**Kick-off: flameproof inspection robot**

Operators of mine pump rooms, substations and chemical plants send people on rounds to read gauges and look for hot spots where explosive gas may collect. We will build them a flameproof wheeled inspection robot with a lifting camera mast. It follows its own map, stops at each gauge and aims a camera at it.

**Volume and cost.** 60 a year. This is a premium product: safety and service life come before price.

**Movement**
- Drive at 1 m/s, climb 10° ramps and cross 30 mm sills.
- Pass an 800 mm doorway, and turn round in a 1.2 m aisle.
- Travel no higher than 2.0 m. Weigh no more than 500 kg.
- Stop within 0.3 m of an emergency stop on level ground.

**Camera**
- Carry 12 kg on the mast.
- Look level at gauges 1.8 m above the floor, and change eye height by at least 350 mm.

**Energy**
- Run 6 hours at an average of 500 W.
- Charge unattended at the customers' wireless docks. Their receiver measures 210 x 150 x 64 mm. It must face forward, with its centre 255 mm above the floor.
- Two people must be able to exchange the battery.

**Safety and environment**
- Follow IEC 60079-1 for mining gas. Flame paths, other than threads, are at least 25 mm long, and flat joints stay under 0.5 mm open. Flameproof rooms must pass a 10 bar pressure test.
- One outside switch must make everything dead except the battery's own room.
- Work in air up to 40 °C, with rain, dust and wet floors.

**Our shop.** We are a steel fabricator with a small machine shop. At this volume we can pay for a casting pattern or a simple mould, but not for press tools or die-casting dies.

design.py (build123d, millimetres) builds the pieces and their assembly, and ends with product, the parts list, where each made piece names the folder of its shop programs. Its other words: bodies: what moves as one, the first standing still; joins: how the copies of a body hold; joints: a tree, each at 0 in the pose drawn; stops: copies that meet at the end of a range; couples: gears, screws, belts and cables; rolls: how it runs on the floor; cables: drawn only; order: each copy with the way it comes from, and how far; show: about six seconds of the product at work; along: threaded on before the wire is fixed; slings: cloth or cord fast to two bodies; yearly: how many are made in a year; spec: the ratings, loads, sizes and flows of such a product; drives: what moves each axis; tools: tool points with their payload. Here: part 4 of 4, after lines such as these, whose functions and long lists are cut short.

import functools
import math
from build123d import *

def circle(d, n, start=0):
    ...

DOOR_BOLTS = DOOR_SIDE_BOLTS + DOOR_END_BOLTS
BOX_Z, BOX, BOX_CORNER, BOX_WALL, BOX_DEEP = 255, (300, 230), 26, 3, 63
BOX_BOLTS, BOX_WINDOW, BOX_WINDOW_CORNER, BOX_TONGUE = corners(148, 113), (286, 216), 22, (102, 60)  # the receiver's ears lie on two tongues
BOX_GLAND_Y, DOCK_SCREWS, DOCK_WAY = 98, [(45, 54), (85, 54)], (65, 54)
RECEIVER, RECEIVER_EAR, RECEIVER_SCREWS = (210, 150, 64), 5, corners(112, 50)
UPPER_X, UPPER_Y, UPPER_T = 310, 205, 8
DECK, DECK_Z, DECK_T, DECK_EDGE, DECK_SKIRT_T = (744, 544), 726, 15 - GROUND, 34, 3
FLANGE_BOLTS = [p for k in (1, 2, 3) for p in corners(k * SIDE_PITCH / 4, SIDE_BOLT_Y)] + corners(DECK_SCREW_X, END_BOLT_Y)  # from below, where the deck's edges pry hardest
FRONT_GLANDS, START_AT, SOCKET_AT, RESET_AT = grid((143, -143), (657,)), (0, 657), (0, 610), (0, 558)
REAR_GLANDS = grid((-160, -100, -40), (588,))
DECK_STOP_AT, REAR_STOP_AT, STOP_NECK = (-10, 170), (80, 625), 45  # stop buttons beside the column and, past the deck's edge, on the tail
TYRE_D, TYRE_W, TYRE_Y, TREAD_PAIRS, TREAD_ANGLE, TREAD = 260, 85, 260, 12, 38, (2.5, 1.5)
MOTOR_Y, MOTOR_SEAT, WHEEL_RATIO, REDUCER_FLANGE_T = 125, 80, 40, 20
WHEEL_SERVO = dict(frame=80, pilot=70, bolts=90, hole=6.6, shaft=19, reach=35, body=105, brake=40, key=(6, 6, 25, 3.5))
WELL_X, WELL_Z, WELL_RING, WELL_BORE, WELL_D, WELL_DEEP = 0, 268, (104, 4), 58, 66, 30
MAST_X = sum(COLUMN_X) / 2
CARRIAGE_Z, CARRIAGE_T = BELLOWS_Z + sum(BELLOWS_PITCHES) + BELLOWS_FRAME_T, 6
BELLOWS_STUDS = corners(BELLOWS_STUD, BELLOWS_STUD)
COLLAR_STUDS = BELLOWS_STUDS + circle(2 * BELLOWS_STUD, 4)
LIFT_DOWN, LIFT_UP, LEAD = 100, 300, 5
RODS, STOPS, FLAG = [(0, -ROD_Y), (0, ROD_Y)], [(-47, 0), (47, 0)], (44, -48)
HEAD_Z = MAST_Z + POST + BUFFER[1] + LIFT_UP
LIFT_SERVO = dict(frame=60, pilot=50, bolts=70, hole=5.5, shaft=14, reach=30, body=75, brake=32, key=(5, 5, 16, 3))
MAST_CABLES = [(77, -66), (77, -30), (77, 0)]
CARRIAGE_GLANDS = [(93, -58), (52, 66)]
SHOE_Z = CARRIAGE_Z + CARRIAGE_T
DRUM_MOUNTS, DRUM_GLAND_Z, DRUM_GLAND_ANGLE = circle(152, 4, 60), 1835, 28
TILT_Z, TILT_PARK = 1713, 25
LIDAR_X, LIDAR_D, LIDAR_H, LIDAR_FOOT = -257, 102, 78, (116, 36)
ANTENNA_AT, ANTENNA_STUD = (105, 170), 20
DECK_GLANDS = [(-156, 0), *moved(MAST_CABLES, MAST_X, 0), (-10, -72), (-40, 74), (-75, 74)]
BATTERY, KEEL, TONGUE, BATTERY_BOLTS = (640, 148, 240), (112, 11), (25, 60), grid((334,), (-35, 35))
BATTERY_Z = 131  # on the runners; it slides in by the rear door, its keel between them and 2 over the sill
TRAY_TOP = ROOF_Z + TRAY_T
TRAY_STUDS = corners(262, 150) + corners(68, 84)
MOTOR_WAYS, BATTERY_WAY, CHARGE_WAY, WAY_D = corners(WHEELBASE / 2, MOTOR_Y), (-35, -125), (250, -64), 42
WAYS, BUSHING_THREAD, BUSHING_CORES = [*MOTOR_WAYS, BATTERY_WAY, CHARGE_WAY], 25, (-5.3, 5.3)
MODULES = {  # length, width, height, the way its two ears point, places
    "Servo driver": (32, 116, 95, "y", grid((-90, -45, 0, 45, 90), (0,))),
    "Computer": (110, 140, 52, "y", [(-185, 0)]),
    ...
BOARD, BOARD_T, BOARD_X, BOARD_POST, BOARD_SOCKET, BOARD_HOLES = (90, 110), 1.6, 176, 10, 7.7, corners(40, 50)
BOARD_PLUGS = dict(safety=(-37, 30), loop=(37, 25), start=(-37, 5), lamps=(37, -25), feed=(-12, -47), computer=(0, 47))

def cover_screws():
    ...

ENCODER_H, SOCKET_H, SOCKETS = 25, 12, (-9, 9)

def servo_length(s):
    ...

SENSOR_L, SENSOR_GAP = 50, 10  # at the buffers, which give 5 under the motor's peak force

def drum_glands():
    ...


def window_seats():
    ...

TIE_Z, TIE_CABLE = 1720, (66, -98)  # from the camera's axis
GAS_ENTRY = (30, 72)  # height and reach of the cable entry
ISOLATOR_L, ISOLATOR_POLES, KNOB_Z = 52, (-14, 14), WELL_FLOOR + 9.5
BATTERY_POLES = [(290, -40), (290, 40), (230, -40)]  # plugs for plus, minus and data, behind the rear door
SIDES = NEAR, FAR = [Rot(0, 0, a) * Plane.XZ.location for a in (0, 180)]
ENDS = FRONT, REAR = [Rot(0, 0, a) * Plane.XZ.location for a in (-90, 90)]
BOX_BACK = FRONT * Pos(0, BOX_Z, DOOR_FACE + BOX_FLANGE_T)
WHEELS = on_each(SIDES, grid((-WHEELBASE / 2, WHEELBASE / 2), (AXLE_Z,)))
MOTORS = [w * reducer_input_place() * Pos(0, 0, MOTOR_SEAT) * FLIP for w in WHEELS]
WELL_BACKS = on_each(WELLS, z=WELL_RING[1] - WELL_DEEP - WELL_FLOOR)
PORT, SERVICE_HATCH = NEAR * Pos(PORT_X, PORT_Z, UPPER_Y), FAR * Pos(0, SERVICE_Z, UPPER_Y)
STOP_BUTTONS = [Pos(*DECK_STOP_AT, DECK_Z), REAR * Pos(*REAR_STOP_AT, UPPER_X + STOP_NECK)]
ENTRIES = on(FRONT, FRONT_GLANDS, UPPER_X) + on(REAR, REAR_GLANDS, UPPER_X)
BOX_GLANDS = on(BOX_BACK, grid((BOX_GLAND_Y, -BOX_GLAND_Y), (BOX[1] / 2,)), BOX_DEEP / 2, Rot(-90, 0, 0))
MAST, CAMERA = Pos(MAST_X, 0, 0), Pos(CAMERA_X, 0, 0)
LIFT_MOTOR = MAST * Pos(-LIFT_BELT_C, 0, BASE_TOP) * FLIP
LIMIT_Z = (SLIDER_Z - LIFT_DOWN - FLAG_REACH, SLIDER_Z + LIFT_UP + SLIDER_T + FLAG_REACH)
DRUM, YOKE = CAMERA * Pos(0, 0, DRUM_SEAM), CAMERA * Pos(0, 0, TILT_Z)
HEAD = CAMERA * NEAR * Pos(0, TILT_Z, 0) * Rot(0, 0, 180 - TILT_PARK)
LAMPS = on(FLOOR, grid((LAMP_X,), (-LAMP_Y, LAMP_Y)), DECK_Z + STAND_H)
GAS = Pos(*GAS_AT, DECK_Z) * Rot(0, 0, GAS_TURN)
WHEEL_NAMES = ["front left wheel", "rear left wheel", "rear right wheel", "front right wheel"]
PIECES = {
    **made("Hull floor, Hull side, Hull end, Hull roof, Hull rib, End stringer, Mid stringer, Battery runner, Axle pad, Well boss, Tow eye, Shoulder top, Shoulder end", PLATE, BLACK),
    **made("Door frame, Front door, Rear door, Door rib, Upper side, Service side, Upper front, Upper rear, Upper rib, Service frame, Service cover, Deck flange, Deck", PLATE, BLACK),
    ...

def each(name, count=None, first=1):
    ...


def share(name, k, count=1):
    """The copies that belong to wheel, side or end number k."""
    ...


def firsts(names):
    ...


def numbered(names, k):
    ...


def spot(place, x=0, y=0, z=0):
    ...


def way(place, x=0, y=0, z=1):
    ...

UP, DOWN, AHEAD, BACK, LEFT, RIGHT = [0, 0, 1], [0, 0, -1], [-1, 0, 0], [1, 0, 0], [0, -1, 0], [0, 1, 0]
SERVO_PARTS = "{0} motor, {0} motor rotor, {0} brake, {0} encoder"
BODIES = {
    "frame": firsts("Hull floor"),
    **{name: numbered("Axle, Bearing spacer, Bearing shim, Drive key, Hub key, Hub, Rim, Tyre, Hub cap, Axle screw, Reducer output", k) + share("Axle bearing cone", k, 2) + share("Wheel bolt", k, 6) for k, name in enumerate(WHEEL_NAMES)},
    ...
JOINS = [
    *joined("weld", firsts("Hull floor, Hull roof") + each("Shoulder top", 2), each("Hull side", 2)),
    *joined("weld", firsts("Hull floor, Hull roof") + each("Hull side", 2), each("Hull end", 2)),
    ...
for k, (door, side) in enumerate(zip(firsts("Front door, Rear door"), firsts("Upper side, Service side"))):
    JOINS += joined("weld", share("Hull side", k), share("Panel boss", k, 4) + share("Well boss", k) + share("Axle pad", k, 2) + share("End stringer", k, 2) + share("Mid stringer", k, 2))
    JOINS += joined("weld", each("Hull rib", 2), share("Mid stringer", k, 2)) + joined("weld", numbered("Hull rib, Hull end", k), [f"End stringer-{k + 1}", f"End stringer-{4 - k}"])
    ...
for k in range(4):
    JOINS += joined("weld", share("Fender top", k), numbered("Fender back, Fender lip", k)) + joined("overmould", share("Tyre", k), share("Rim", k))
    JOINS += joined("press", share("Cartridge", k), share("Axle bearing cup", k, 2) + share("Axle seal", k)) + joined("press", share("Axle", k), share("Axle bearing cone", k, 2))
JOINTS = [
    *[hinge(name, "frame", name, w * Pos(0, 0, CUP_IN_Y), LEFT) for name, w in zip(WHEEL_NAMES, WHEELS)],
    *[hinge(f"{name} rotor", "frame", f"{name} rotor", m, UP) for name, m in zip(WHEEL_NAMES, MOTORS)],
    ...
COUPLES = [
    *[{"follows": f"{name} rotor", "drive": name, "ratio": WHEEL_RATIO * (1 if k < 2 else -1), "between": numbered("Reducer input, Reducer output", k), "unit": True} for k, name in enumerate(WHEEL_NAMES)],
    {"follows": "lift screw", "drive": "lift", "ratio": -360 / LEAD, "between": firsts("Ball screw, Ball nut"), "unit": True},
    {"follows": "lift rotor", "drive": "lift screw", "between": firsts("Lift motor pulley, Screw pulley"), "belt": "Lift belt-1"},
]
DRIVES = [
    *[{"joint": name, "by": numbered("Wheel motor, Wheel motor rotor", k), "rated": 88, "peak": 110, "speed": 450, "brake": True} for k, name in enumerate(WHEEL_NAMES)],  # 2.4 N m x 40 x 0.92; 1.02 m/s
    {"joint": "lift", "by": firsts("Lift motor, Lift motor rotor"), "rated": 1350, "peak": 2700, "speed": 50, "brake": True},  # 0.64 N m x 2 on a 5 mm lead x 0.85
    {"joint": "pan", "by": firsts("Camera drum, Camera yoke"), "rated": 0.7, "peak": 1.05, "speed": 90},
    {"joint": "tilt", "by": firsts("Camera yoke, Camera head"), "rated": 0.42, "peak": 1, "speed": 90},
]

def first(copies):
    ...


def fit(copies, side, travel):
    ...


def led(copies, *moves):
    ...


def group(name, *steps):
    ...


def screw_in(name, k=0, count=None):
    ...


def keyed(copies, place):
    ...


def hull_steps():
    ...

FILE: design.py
def drive_steps(k):
    """Reducer and motor come in by the nearer door."""
    w, name = WHEELS[k], WHEEL_NAMES[k]
    out, into, bearings = way(w), way(w, z=-1), [numbered("Axle bearing cup, Axle bearing cone", 2 * k + i) for i in (0, 1)]
    door = [math.copysign(240, spot(w)[0]), 0, 0]
    yield group(f"{name} cartridge", first(share("Cartridge", k)), fit(bearings[0], into, 40), fit(share("Bearing spacer", k), out, 70), fit(share("Bearing shim", k), out, 40), fit(bearings[1], out, 50),
                fit(share("Axle", k), into, 120), led(share("Hub key", k), way(w, 6, 0, 0), way(w, z=50)), fit(share("Axle seal", k), out, 50), keyed(share("Drive key", k), w), fit(share("Cartridge seal", k), into, 50))
    yield led(numbered("Reducer, Reducer output, Reducer input", k), [0, 0, 90], way(w, z=-45), door)
    yield from (fit([f"@{name} cartridge"], out, 120), screw_in("Cartridge bolt", k, 6), led(share("Reducer bolt", k, 4), way(w, z=-42), [0, 0, 130], way(w, z=-30), door))
    yield group(f"{name} motor", first(numbered(SERVO_PARTS.format("Wheel"), k)), keyed(share("Motor key", k), MOTORS[k]))
    yield from (led([f"@{name} motor"], [0, 0, 38], way(w, z=-MOTOR_Y), [0, 0, -45], door), led(share("Motor screw", k, 4), [0, 0, 200], way(w, z=-80), [0, 0, -100], door))


def side_steps(k):
    out, into = way(SIDES[k]), way(SIDES[k], z=-1)
    yield group(f"band {k + 1}", first(share("Side band", k)), fit(share("Band stud", k, 4), into, 30))
    yield group(f"fairing {k + 1}", first(share("Side panel", k)), fit(share("Skirt stud", k, 4), into, 20), fit(share("Side skirt", k), into, 30), fit(share("Skirt nut", k, 4), into, 20),
                fit([f"@band {k + 1}"], out, 40), fit(share("Band nut", k, 4), into, 20))
    yield fit([f"@fairing {k + 1}"], out, 120)
    if k == 0:
        yield group("well 1", first(["Switch well-1"]), fit(firsts("Isolator, Isolator spindle"), into, 40), fit(["Panel nut-1"], out, 40), fit(firsts("Isolator knob, Isolator lever"), out, 40), screw_in("Knob screw"))
    else:
        yield group("well 2", first(["Switch well-2"]), fit(["Charge socket-1"], out, 70), fit(["Panel nut-2"], into, 30))
    yield from (fit([f"@well {k + 1}"], out, 110), screw_in("Well screw", k, 8))


def wheel_steps(k):
    name, out = WHEEL_NAMES[k], way(WHEELS[k])
    yield group(f"{name} fender", first(share("Fender back", k)), fit(share("Fender top", k), out, 20), fit(share("Fender lip", k), out, 20))
    yield from (fit([f"@{name} fender"], out, 110), screw_in("Fender screw", k, 2), fit(share("Hub", k), out, 80))
    yield group(name, first(share("Rim", k)), {"put": share("Tyre", k), "in_place": "poured"})  # pressed and cured on the rim
    yield from (fit([f"@{name}"], out, 110), screw_in("Wheel bolt", k, 6), fit(share("Hub cap", k), out, 50), screw_in("Axle screw", k, 1))


def door_steps():
    for k, door in enumerate(firsts("Front door, Rear door")):
        out = way(ENDS[k])
        yield group(f"door {k + 1}", first([door]), fit(share("Door rim", k), out, 20), fit(share("Door handle", k, 2), out, 20),
                    fit(share("Door rib", k, 2) + (each("Blind cap", len(BOX_BOLTS)) if k == 0 else []), way(ENDS[k], z=-1), 20))
        yield from (fit([f"@door {k + 1}"], out, 70), screw_in("Door bolt", k, len(DOOR_BOLTS)))
    yield group("front box", first(["Box flange-1"]), fit(["Box top-1"], UP, 140), fit(["Box bottom-1"], DOWN, 140), fit(["Box frame-1"], AHEAD, 20), fit(firsts("Signal gland, Charge gland"), UP, 30),
                led(each("Gland nut", 2), [0, 0, -40], [-70, 0, 0]), fit(["Charging receiver-1"], AHEAD, 90), screw_in("Receiver screw"), fit(["Dock sensor-1"], DOWN, 30), screw_in("Dock screw"))
    yield from (fit(["@front box"], AHEAD, 40), screw_in("Box bolt"), fit(["Box lid-1"], AHEAD, 30), screw_in("Lid screw"))


def upper_steps():
    yield group("tray", first(["Tray-1"]), fit([copy for name in MODULES for copy in each(name, len(MODULES[name][4]))], UP, 120), screw_in("Module screw"),
                fit(each("Board post", 4), UP, 120), fit(["Stop board-1"], UP, 120), screw_in("Board screw"))
    yield from (fit(["@tray"], UP, 260), fit(each("Tray nut", len(TRAY_STUDS)), UP, 20))
    yield from (fit(["Microphone-1"], LEFT, 90), fit(["Port ring-1"], LEFT, 90), screw_in("Port screw"))
    for k, place in enumerate(ENTRIES):
        yield fit(numbered("Entry gland, Entry gland nut", k), way(place), 90)
    yield from (fit(firsts("Start button, Reset button, Service socket"), AHEAD, 110), fit(["Stop button neck-1"], BACK, 80), fit(numbered("Stop button, Stop button head", 1), BACK, 70))


def lift_steps():
    yield group("mast", first(["Mast foot-1"]), fit(["Mast tube-1"], UP, 20), fit(["Mast plug-1"], UP, 20))
    yield group("slider", first(["Slider-1"]), fit(firsts("Ball screw, Ball nut"), DOWN, 400), screw_in("Ball nut screw"), fit(each("Linear bush", 2), UP, 90), fit(each("Upper bush", 2), UP, 20), screw_in("Bush screw"),
                fit(["Flag-1"], DOWN, 20), fit(["Flag-2"], UP, 20), fit(["Limit magnet-1"], DOWN, 20), fit(["Limit magnet-2"], UP, 20), fit(["@mast"], UP, 380), screw_in("Mast bolt"), fit(share("Stop post", 1, 2), UP, 20), fit(share("Buffer", 1, 2), UP, 20))
    yield group("lift motor", first(firsts(SERVO_PARTS.format("Lift"))), keyed(["Lift motor key-1"], LIFT_MOTOR), fit(["Lift motor pulley-1"], DOWN, 50), screw_in("Lift set screw", 0, 1))
    yield group("lift", first(["Lift base-1"]), fit(["Thrust housing-1"], UP, 20), *[fit(numbered("Thrust bearing outer, Thrust bearing inner", k), UP, 40) for k in (0, 1)], fit(["Thrust cap-1"], UP, 20), screw_in("Thrust screw"),
                fit(each("Guide rod", 2), UP, 20), screw_in("Rod screw"), fit(share("Stop post", 0, 2) + ["Limit sensor-1"], UP, 70), fit(share("Buffer", 0, 2) + ["Sensor nut-1"], UP, 20), fit(["@slider"], UP, 700),
                fit(["Lock nut-1"], DOWN, 70), keyed(["Screw key-1"], MAST), fit(["Screw pulley-1"], DOWN, 50), screw_in("Lift set screw", 1, 1),
                fit(["@lift motor"], UP, 50), fit(["Motor clamp-1"], DOWN, 40), screw_in("Lift motor screw"), {"put": ["Lift belt-1"], "in_place": "wound"})  # an endless belt, slipped on with the motor slid in
    yield from (fit(["@lift"], UP, 90), screw_in("Base bolt"))
    yield group("column", first(["Column flange-1"]), fit(each("Column side", 2), UP, 20), fit(["Column front-1"], AHEAD, 140), fit(["Column back-1"], BACK, 40), fit(["Column head-1"], UP, 20), fit(["Bellows collar-1"], UP, 60))
    yield from (fit(["@column"], UP, 920), screw_in("Column bolt"), fit(["Mast guide-1"], UP, 250), fit(each("Rod cap", 2) + each("Column gland", 3) + ["Limit sensor-2"], UP, 70))
    yield from (fit(["Sensor nut-2"] + each("Guide washer", 4) + each("Rod cap washer", 4), UP, 40), screw_in("Rod cap screw"), screw_in("Guide screw"))
    yield from (fit(firsts("Bellows, Bellows frame, Bellows top frame"), UP, 290), *[fit([nut], DOWN, 20) for nut in each("Bellows nut", len(COLLAR_STUDS), len(BELLOWS_STUDS) + 1)], fit(["Carriage-1"], UP, 30))
    yield from (screw_in("Carriage screw"), fit(each("Bellows nut", len(BELLOWS_STUDS)) + each("Carriage gland", 2), UP, 20))


def camera_steps():
    yield group("camera", first(firsts("Camera drum, Camera yoke, Camera head, Zoom window, Thermal window") + each("Cheek screw", 8)), *[fit(share("Drum gland", k), way(gland), 25) for k, gland in enumerate(drum_glands())])
    yield group("bracket", first(["Bracket top-1"]), fit(each("Bracket leg", 2), DOWN, 20), fit(each("Bracket shoe", 2), DOWN, 20))
    yield from (fit(["@bracket"], UP, 30), screw_in("Shoe screw"), fit(["@camera"], AHEAD, 260), screw_in("Camera screw"), {"put": ["Cable tie-1"], "in_place": "tied"})


def fitting_steps():
    yield from (first(["Deck-1"]), fit(each("Deck gland", len(DECK_GLANDS)) + ["Antenna-1"] + each("Lift leg", 4), UP, 40), fit(firsts("Stop button, Stop button head"), UP, 60))
    yield group("lidar", first(["Lidar foot-1"]), fit(firsts("Lidar, Lidar window, Lidar cap"), UP, 20), screw_in("Lidar screw"))
    yield from (fit(["Lidar seat-1"], UP, 20), screw_in("Seat bolt"), fit(["@lidar"], UP, 30), *[screw_in("Lidar foot screw", k, 1) for k in range(3)], fit(["Cable hood-1"], UP, 60), screw_in("Hood screw"))


def deck_steps():
    """The deck is fitted out on the bench. It hangs over the open box while its leads are plugged in, and is then let down."""
    bench = [*fitting_steps(), *lift_steps(), *camera_steps()]
    yield from (step for step in bench if "group" in step)
    yield group("deck", *(step for step in bench if "group" not in step))
    yield from (fit(["@deck"], UP, 60), screw_in("Deck screw"))
    for k in range(len(FLANGE_BOLTS) // 2):
        yield from (fit(share("Flange washer", k, 2), DOWN, 20), screw_in("Flange bolt", k, 2))
    yield group("lamps", first(["Lamp stand-1"]), *[fit(numbered("Lamp, Lamp bezel, Lamp glass", k), UP, 20) for k in (0, 1)], screw_in("Lamp screw"))
    yield from (fit(each("Stand post", 2), UP, 20), fit(["@lamps"], UP, 40), screw_in("Stand screw"), fit(firsts("Gas detector, Gas detector cap, Gas detector display, Gas detector nut"), UP, 30), screw_in("Gas screw"))
    for k, cover in enumerate(firsts("Near cover, Far cover")):
        yield group(f"cover {k + 1}", first([cover]), fit(share("Cover frame", k), way(SIDES[k]), 40))
        yield from (led([f"@cover {k + 1}"], way(SIDES[k], z=20), [0, 0, 50], way(SIDES[k], z=160)), screw_in("Cover screw", k, len(cover_screws())))
    yield from (fit(["Service cover-1"], RIGHT, 70), screw_in("Service screw"))


ORDER = [
    *hull_steps(), *[step for k in range(4) for step in drive_steps(k)], fit(["Battery-1"], BACK, 760), screw_in("Battery bolt"),
    *side_steps(0), *side_steps(1), *[step for k in range(4) for step in wheel_steps(k)], *door_steps(), *upper_steps(), *deck_steps(),
]


# ======== Cables
def cable(d, *route, finish="black rubber"):
    """Through the corners of the route, which are rounded to 3.5 diameters or to their fourth number. A name gives the body that carries the corners after it."""
    body, nodes = "frame", []
    for p in route:
        if isinstance(p, str):
            body = p
        else:
            nodes.append((body, Vector(*p[:3]), p[3] if len(p) > 3 else 3.5 * d))
    legs = [b[1] - a[1] for a, b in zip(nodes, nodes[1:])]
    wanted = [0, *(r * math.tan(math.radians(a.get_angle(b)) / 2) for (_, _, r), a, b in zip(nodes[1:], legs, legs[1:])), 0]
    shares = [min(1, leg.length / max(u + v, 1)) for leg, u, v in zip(legs, wanted, wanted[1:])]
    ways = [leg.normalized() for leg in legs]
    points = [(*nodes[0][:2], ways[0])]
    for k, ((body, p, r), a, b) in enumerate(zip(nodes[1:], ways, ways[1:])):
        r, reach = (v * min(shares[k:k + 2]) for v in (r, wanted[k + 1]))
        points += [(body, p - a * reach, a), (body, p + (b - a) * ((math.hypot(r, reach) - r) / max((b - a).length, 0.001)), (a + b).normalized()), (body, p + b * reach, b)]
    points.append((*nodes[-1][:2], ways[-1]))
    kept = points[:1] + [q for p, q in zip(points, points[1:]) if (q[1] - p[1]).length > 1]
    return {"d": d, "finish": finish, "through": [[body, [round(v, 1) for v in p], [round(v, 3) for v in t]] for body, p, t in kept]}


def plug(name, along, k=0):
    """A place in a module's row of sockets."""
    w, d, h, way, places = MODULES[name]
    return places[k][0] + along * (way == "x"), places[k][1] + along * (way == "y"), TRAY_TOP + h + 8


def lug(name, along):
    """A stud for a heavy lead, on the module's case beside its sockets."""
    x, y, z = plug(name, along)
    return x, y - math.copysign(16, y), z - 8


def core(way, k):
    """One of the two leads of a bushing in the roof."""
    return way[0] + BUSHING_CORES[k], way[1]


def terminal(x, y):
    return BOARD_X + x, y, TRAY_TOP + BOARD_POST + BOARD_T + BOARD_SOCKET


def over(p, z):
    return p[0], p[1], z


def jumper(d, a, b, z, **more):
    return cable(d, a, over(a, z), over(b, z), b, **more)


def to_wall(d, a, z, place, depth):
    """From a socket to the back of a fitting in a wall."""
    end, before = spot(place, z=-depth), spot(place, z=-depth - 8 * d)
    return cable(d, a, over(a, z), *([over(before, z)] if abs(z - before[2]) > 7 * d else []), before, end)


def coil(r, count, top, low):
    """Corners of a coil round the mast, whose upper half rides with the carriage."""
    points = [(MAST_X + x, y, top + (low - top) * k / (count - 1), 0.98 * r) for k in range(count) for x, y in circle(2 * math.sqrt(2) * r, 1, 45 + 90 * (count - 1 - k))]
    return [*points[:count // 2], "frame", *points[count // 2:]]


def motor_cables(k, driver):
    for x, d, along, z in zip(SOCKETS, (9, 6), (-44, -28), (640 + 14 * (k > 1), 615 + 14 * (k > 1))):
        start, end = spot(MOTORS[k], x, 0, -servo_length(WHEEL_SERVO)), plug("Servo driver", along, driver)
        lead = core(spot(MOTORS[k]), start[0] > spot(MOTORS[k])[0])
        yield cable(d, start, over(start, 405), over(lead, 450), over(lead, z), over(end, z), end)


def mast_cable(k, loop, r, count, *tail):
    gland, top, hole = DRUM * drum_glands()[k], spot(MAST, *CARRIAGE_GLANDS[k]), spot(MAST, *MAST_CABLES[k + 1])
    return cable(8, "mast", spot(gland, z=-20), spot(gland, z=92), over(spot(gland, z=92), DRUM_GLAND_Z - 42), *loop, over(top, SHOE_Z + 45), over(top, CARRIAGE_Z - 36),
                 *coil(r, count, CARRIAGE_Z - 45, HEAD_Z + 80), over(hole, HEAD_Z + 68), over(hole, 680), *tail)


def entry(k, inside):
    return spot(ENTRIES[k], z=-UPPER_T - 45 if inside else 90)


POLES = [(x, y, BATTERY_Z + BATTERY[2] + 15) for x, y in BATTERY_POLES]
SWITCH = [spot(WELL_BACKS[0], x, 0, -ISOLATOR_L) for x in ISOLATOR_POLES]
LIFT_PLUGS = [spot(LIFT_MOTOR, x, 0, -servo_length(LIFT_SERVO)) for x in SOCKETS]
RECEIVER_TOP = [spot(g, z=RECEIVER[1] / 2 - BOX[1] / 2) for g in BOX_GLANDS]
LIMITS = [spot(MAST, *FLAG, LIMIT_Z[0] - SENSOR_L), spot(MAST, *FLAG, LIMIT_Z[1] + SENSOR_L)]
GAS_TIP = [spot(GAS, GAS_ENTRY[1] + reach, 0, GAS_ENTRY[0]) for reach in (-6, 32)]
PLUS, MINUS, CHARGE, DATA = [core(way, k) for way in (BATTERY_WAY, CHARGE_WAY) for k in (1, 0)]
SAFETY, LOOP, START, LAMP_OUT, FEED, WATCH = [terminal(x, y) for x, y in BOARD_PLUGS.values()]
OVER_BATTERY = 414  # under the ribs

#   51.2 V, 125 A fuse, 25 mm2: battery plus, isolator, the fuse block's input stud, contactor, the fuse block's second bus: 30 A to each of five servo drivers (4 mm2).
#   Battery minus goes straight to the fuse block's negative bus, which no contact breaks.
#   51.2 V, not switched by the contactor: two 10 A fuses on the input stud itself feed the converters (1.5 mm2).
#   24 V, 10 A: converter to the computer and the stop board, which feeds the safety relay, the lamps and, by the safety relay, the camera's motors.
#   12 V, 5 A: converter to the router with its PoE port, the inertial unit and the safety barrier, which feeds lidar, gas detector, microphone, limit and dock sensors, and the service socket.
#   58 V, 10 A charge: wireless receiver or charge socket, blocking diode, charge relay, a 20 A fuse on the input stud. Nothing feeds back to socket or receiver.
# Loads
#   Each wheel motor and the lift motor: its own driver, by a power cable (phases and brake) and an encoder cable. One cable from driver to driver carries the CAN line, which also joins the computer, the battery
#   and the inertial unit; another carries both STO channels, the quick stop and the brake release. 24 V on the charge socket's release pins opens the wheel brakes, to tow a dead robot.
#   Camera, with its own pan and tilt motors, encoders and drivers: 24 V from the safety relay; video and commands by PoE from the router.
#   Stop buttons: both lie in series in each of the safety relay's two channels, and the stop board's watchdog contact in the first. The relay at once commands a quick stop and cuts the camera's motors.
#   After 0.4 s it opens each STO channel and the contactor's coil by a contact of its own, and the brakes close. It resets only by the button, and only if the contactor's mirror contact has closed.
# Heat
#   About 185 W stay inside: 95 of motors and brakes, which pass it to the hull's sides, and 90 of the tray, which passes it to the roof. The hull then runs 18 K over the air.
CABLES = [
    cable(9, POLES[0], over(POLES[0], OVER_BATTERY), (-50, -118, OVER_BATTERY), (SWITCH[0][0], -118, WELL_Z), SWITCH[0], finish="red rubber"),
    cable(9, SWITCH[1], (SWITCH[1][0], -130, WELL_Z), (SWITCH[1][0], -130, 340), over(PLUS, 425), over(PLUS, 672), over(lug("Fuse block", -12), 672), lug("Fuse block", -12), finish="red rubber"),
    cable(9, POLES[1], over(POLES[1], OVER_BATTERY), (60, 30, OVER_BATTERY), over(MINUS, OVER_BATTERY), over(MINUS, 660), over(lug("Fuse block", -34), 660), lug("Fuse block", -34)),
    jumper(9, lug("Fuse block", 10), lug("Contactor", -18), 672, finish="red rubber"),
    jumper(9, lug("Contactor", 18), lug("Fuse block", 34), 672, finish="red rubber"),
    *[jumper(7, plug("Fuse block", 8 * k - 24), plug("Servo driver", 46, k), 615) for k in range(5)],
    jumper(5, plug("Fuse block", -36), plug("Converter 24 V", 30), 690),
    jumper(5, plug("Fuse block", 22), plug("Converter 12 V", -24), 690),
    jumper(7, plug("Charge relay", -21), plug("Fuse block", 34), 684),
    *[c for k, driver in enumerate((0, 4, 3, 1)) for c in motor_cables(k, driver)],
    *[cable(d, p, over(p, 985), over(gland, 985), over(gland, z), over(plug("Servo driver", along, 2), z), plug("Servo driver", along, 2))
      for d, p, gland, along, z in zip((7, 6), LIFT_PLUGS, DECK_GLANDS[:-3:-1], (-44, -28), (680, 645))],
    jumper(5, plug("Converter 24 V", -30), plug("Computer", -55), 600),
    jumper(6, plug("Converter 24 V", 0), FEED, 612),
    jumper(4, plug("Converter 12 V", 0), plug("Router", 34), 672),
    jumper(4, plug("Converter 12 V", 24), plug("Safety barrier", 32), 640),
    jumper(3, plug("Converter 12 V", 12), plug("Inertial unit", 9), 575),
    *[jumper(4, plug("Servo driver", 18, k), plug("Servo driver", 6, k + 1), 602) for k in range(4)],
    *[jumper(5, plug("Servo driver", -16, k), plug("Servo driver", -6, k + 1), 604) for k in range(4)],
    jumper(4, plug("Computer", 0), plug("Servo driver", 6), 602),
    jumper(4, plug("Servo driver", 18, 4), plug("Inertial unit", 0), 602),
    jumper(4, plug("Computer", 55), plug("Router", -34), 590),
    jumper(4, plug("Computer", 25), plug("Safety barrier", -32), 660),
    jumper(4, plug("Computer", -25), WATCH, 640),
    cable(4, POLES[2], over(POLES[2], 430), over(DATA, 430), over(DATA, 545), over(plug("Inertial unit", -9), 545), plug("Inertial unit", -9)),
    cable(7, spot(WELL_BACKS[1], z=-20), (0, 130, WELL_Z), (0, 130, OVER_BATTERY), (140, 110, OVER_BATTERY), (CHARGE[0], 100, 432), over(CHARGE, 432), over(CHARGE, 570),
          over(plug("Charge relay", 18), 570), plug("Charge relay", 18)),
    jumper(4, plug("Charge relay", -11), plug("Servo driver", -16, 4), 602),
    jumper(4, SAFETY, plug("Safety relay", -28), 568),
    jumper(3, LOOP, plug("Safety relay", 28), 568),
    jumper(5, plug("Safety relay", -20), plug("Servo driver", 30, 4), 606),
    jumper(4, plug("Safety relay", -12), plug("Contactor", 20), 625),
    jumper(5, spot(STOP_BUTTONS[0], z=-40), plug("Safety relay", 12), 650),
    to_wall(5, plug("Safety relay", 20), REAR_STOP_AT[1], STOP_BUTTONS[1], 40),
    to_wall(4, START, START_AT[1], FRONT * Pos(*START_AT, UPPER_X), 30),
    cable(3, plug("Safety relay", -5), over(plug("Safety relay", -5), 645), (-230, 30, 645), (-240, 30, 580), (-258, 0, RESET_AT[1]), spot(FRONT, *RESET_AT, UPPER_X - 30)),
    to_wall(3, plug("Safety barrier", -24), 640, FRONT * Pos(*SOCKET_AT, UPPER_X), 25),
    to_wall(5, plug("Safety barrier", -16), 650, PORT, 20),
    cable(5, plug("Router", 10), over(plug("Router", 10), 685), over(ANTENNA_AT, 685), over(ANTENNA_AT, DECK_Z - ANTENNA_STUD)),
    cable(6, (LIDAR_X + LIDAR_D / 2, 0, DECK_Z + 41), over(DECK_GLANDS[0], DECK_Z + 41), over(DECK_GLANDS[0], 690), over(plug("Safety barrier", 0), 690), plug("Safety barrier", 0)),
    cable(4, LIMITS[0], over(LIMITS[0], 744), (60, -56, 744), (25, -66, 772), over(DECK_GLANDS[4], 772), over(DECK_GLANDS[4], 676), over(plug("Safety barrier", 8), 676), plug("Safety barrier", 8)),
    cable(4, LIMITS[1], over(LIMITS[1], 1432), over(DECK_GLANDS[1], 1432), over(DECK_GLANDS[1], 665), over(plug("Safety barrier", 16), 665), plug("Safety barrier", 16)),
    cable(10, RECEIVER_TOP[0], over(RECEIVER_TOP[0], 402), (-470, -120, 470, 80), (-462, -143, 595, 130), (*spot(ENTRIES[0], z=72), 70), entry(0, True), (-150, -60, 698), over(plug("Safety barrier", -28), 698), plug("Safety barrier", -28)),
    cable(10, RECEIVER_TOP[1], over(RECEIVER_TOP[1], 410), (-436, 140, 490, 150), (-436, 143, 615, 70), (*spot(ENTRIES[1], z=85), 60), entry(1, True),
          over(plug("Charge relay", 3), FRONT_GLANDS[1][1]), plug("Charge relay", 3)),
    cable(3, spot(BOX_BACK, DOCK_WAY[0], -BOX[1] / 2, DOCK_WAY[1]), spot(BOX_BACK, DOCK_WAY[0], -RECEIVER[1] / 2, DOCK_WAY[1])),
    cable(10, GAS_TIP[0], (*GAS_TIP[1], 50), (440, -236, 690, 120), (432, -215, 602, 120), (*spot(ENTRIES[2], z=82), 40), entry(2, True), (235, -60, 650), over(plug("Safety barrier", 24), 650), plug("Safety barrier", 24)),
    *[cable(10, spot(lamp, 7, 0, 20), (*spot(lamp, 110, 0, 20), 120), (*bow, 735, 90), (*bow, 615, 70), (*spot(ENTRIES[k], z=90), 60), (262, *REAR_GLANDS[k - 2]), over(LAMP_OUT, REAR_GLANDS[0][1]), LAMP_OUT)
      for k, lamp, bow in zip((3, 4), LAMPS, ((462, -160), (455, -45)))],
    mast_cable(0, [spot(CAMERA, *TIE_CABLE, TIE_Z + 30), spot(CAMERA, *TIE_CABLE, TIE_Z - 18)], 80, 7, over(plug("Safety relay", 3), 640), plug("Safety relay", 3)),
    mast_cable(1, [(*spot(MAST, *CARRIAGE_GLANDS[1], TIE_Z), 60)], 62, 8, over(plug("Router", -10), 680), plug("Router", -10)),
]

product = {
    "name": "Flameproof wheeled inspection robot with lifting camera mast",  # flame paths and threads to IEC 60079-1; not type-tested
    "yearly": 60,
    "pieces": PIECES,
    "bodies": BODIES,
    "joins": JOINS,
    "joints": JOINTS,
    "stops": [{"joint": "lift", "at": -LIFT_DOWN, "between": firsts("Slider, Buffer")}, {"joint": "lift", "at": LIFT_UP, "between": ["Buffer-3", "Column head-1"]}],
    "couples": COUPLES,
    "drives": DRIVES,
    "tools": [{"on": "Carriage-1", "at": spot(MAST, z=SHOE_Z), "payload_kg": 12}, {"on": "Zoom window-1", "at": spot(HEAD * window_seats()[0]), "payload_kg": 0}],
    "rolls": {"along": AHEAD, "wheels": [[name, f"Tyre-{k + 1}"] for k, name in enumerate(WHEEL_NAMES)]},
    "slings": [["Bellows-1", "frame", "mast"]],  # pleated cloth, 740 long when flat; the buffers end the stroke first
    "cables": CABLES,
    "order": ORDER,
    "show": [
        {"move": {"roll": 600}, "seconds": 1.5},
        {"move": {"lift": LIFT_UP, "tilt": TILT_PARK}, "seconds": 2},
        {"move": {"pan": 80, "tilt": 70}, "seconds": 1},
        {"move": {"pan": -100, "tilt": 10}, "seconds": 1.5},
        {"move": {"pan": 0, "tilt": 0, "lift": 0, "roll": 0}, "seconds": 2},
    ],
    "spec": {"grams": 380000, "size": [None, 2 * (TYRE_Y + TYRE_W), 1870], "volts": 51.2, "watts": 500, "run_hours": 6},
}
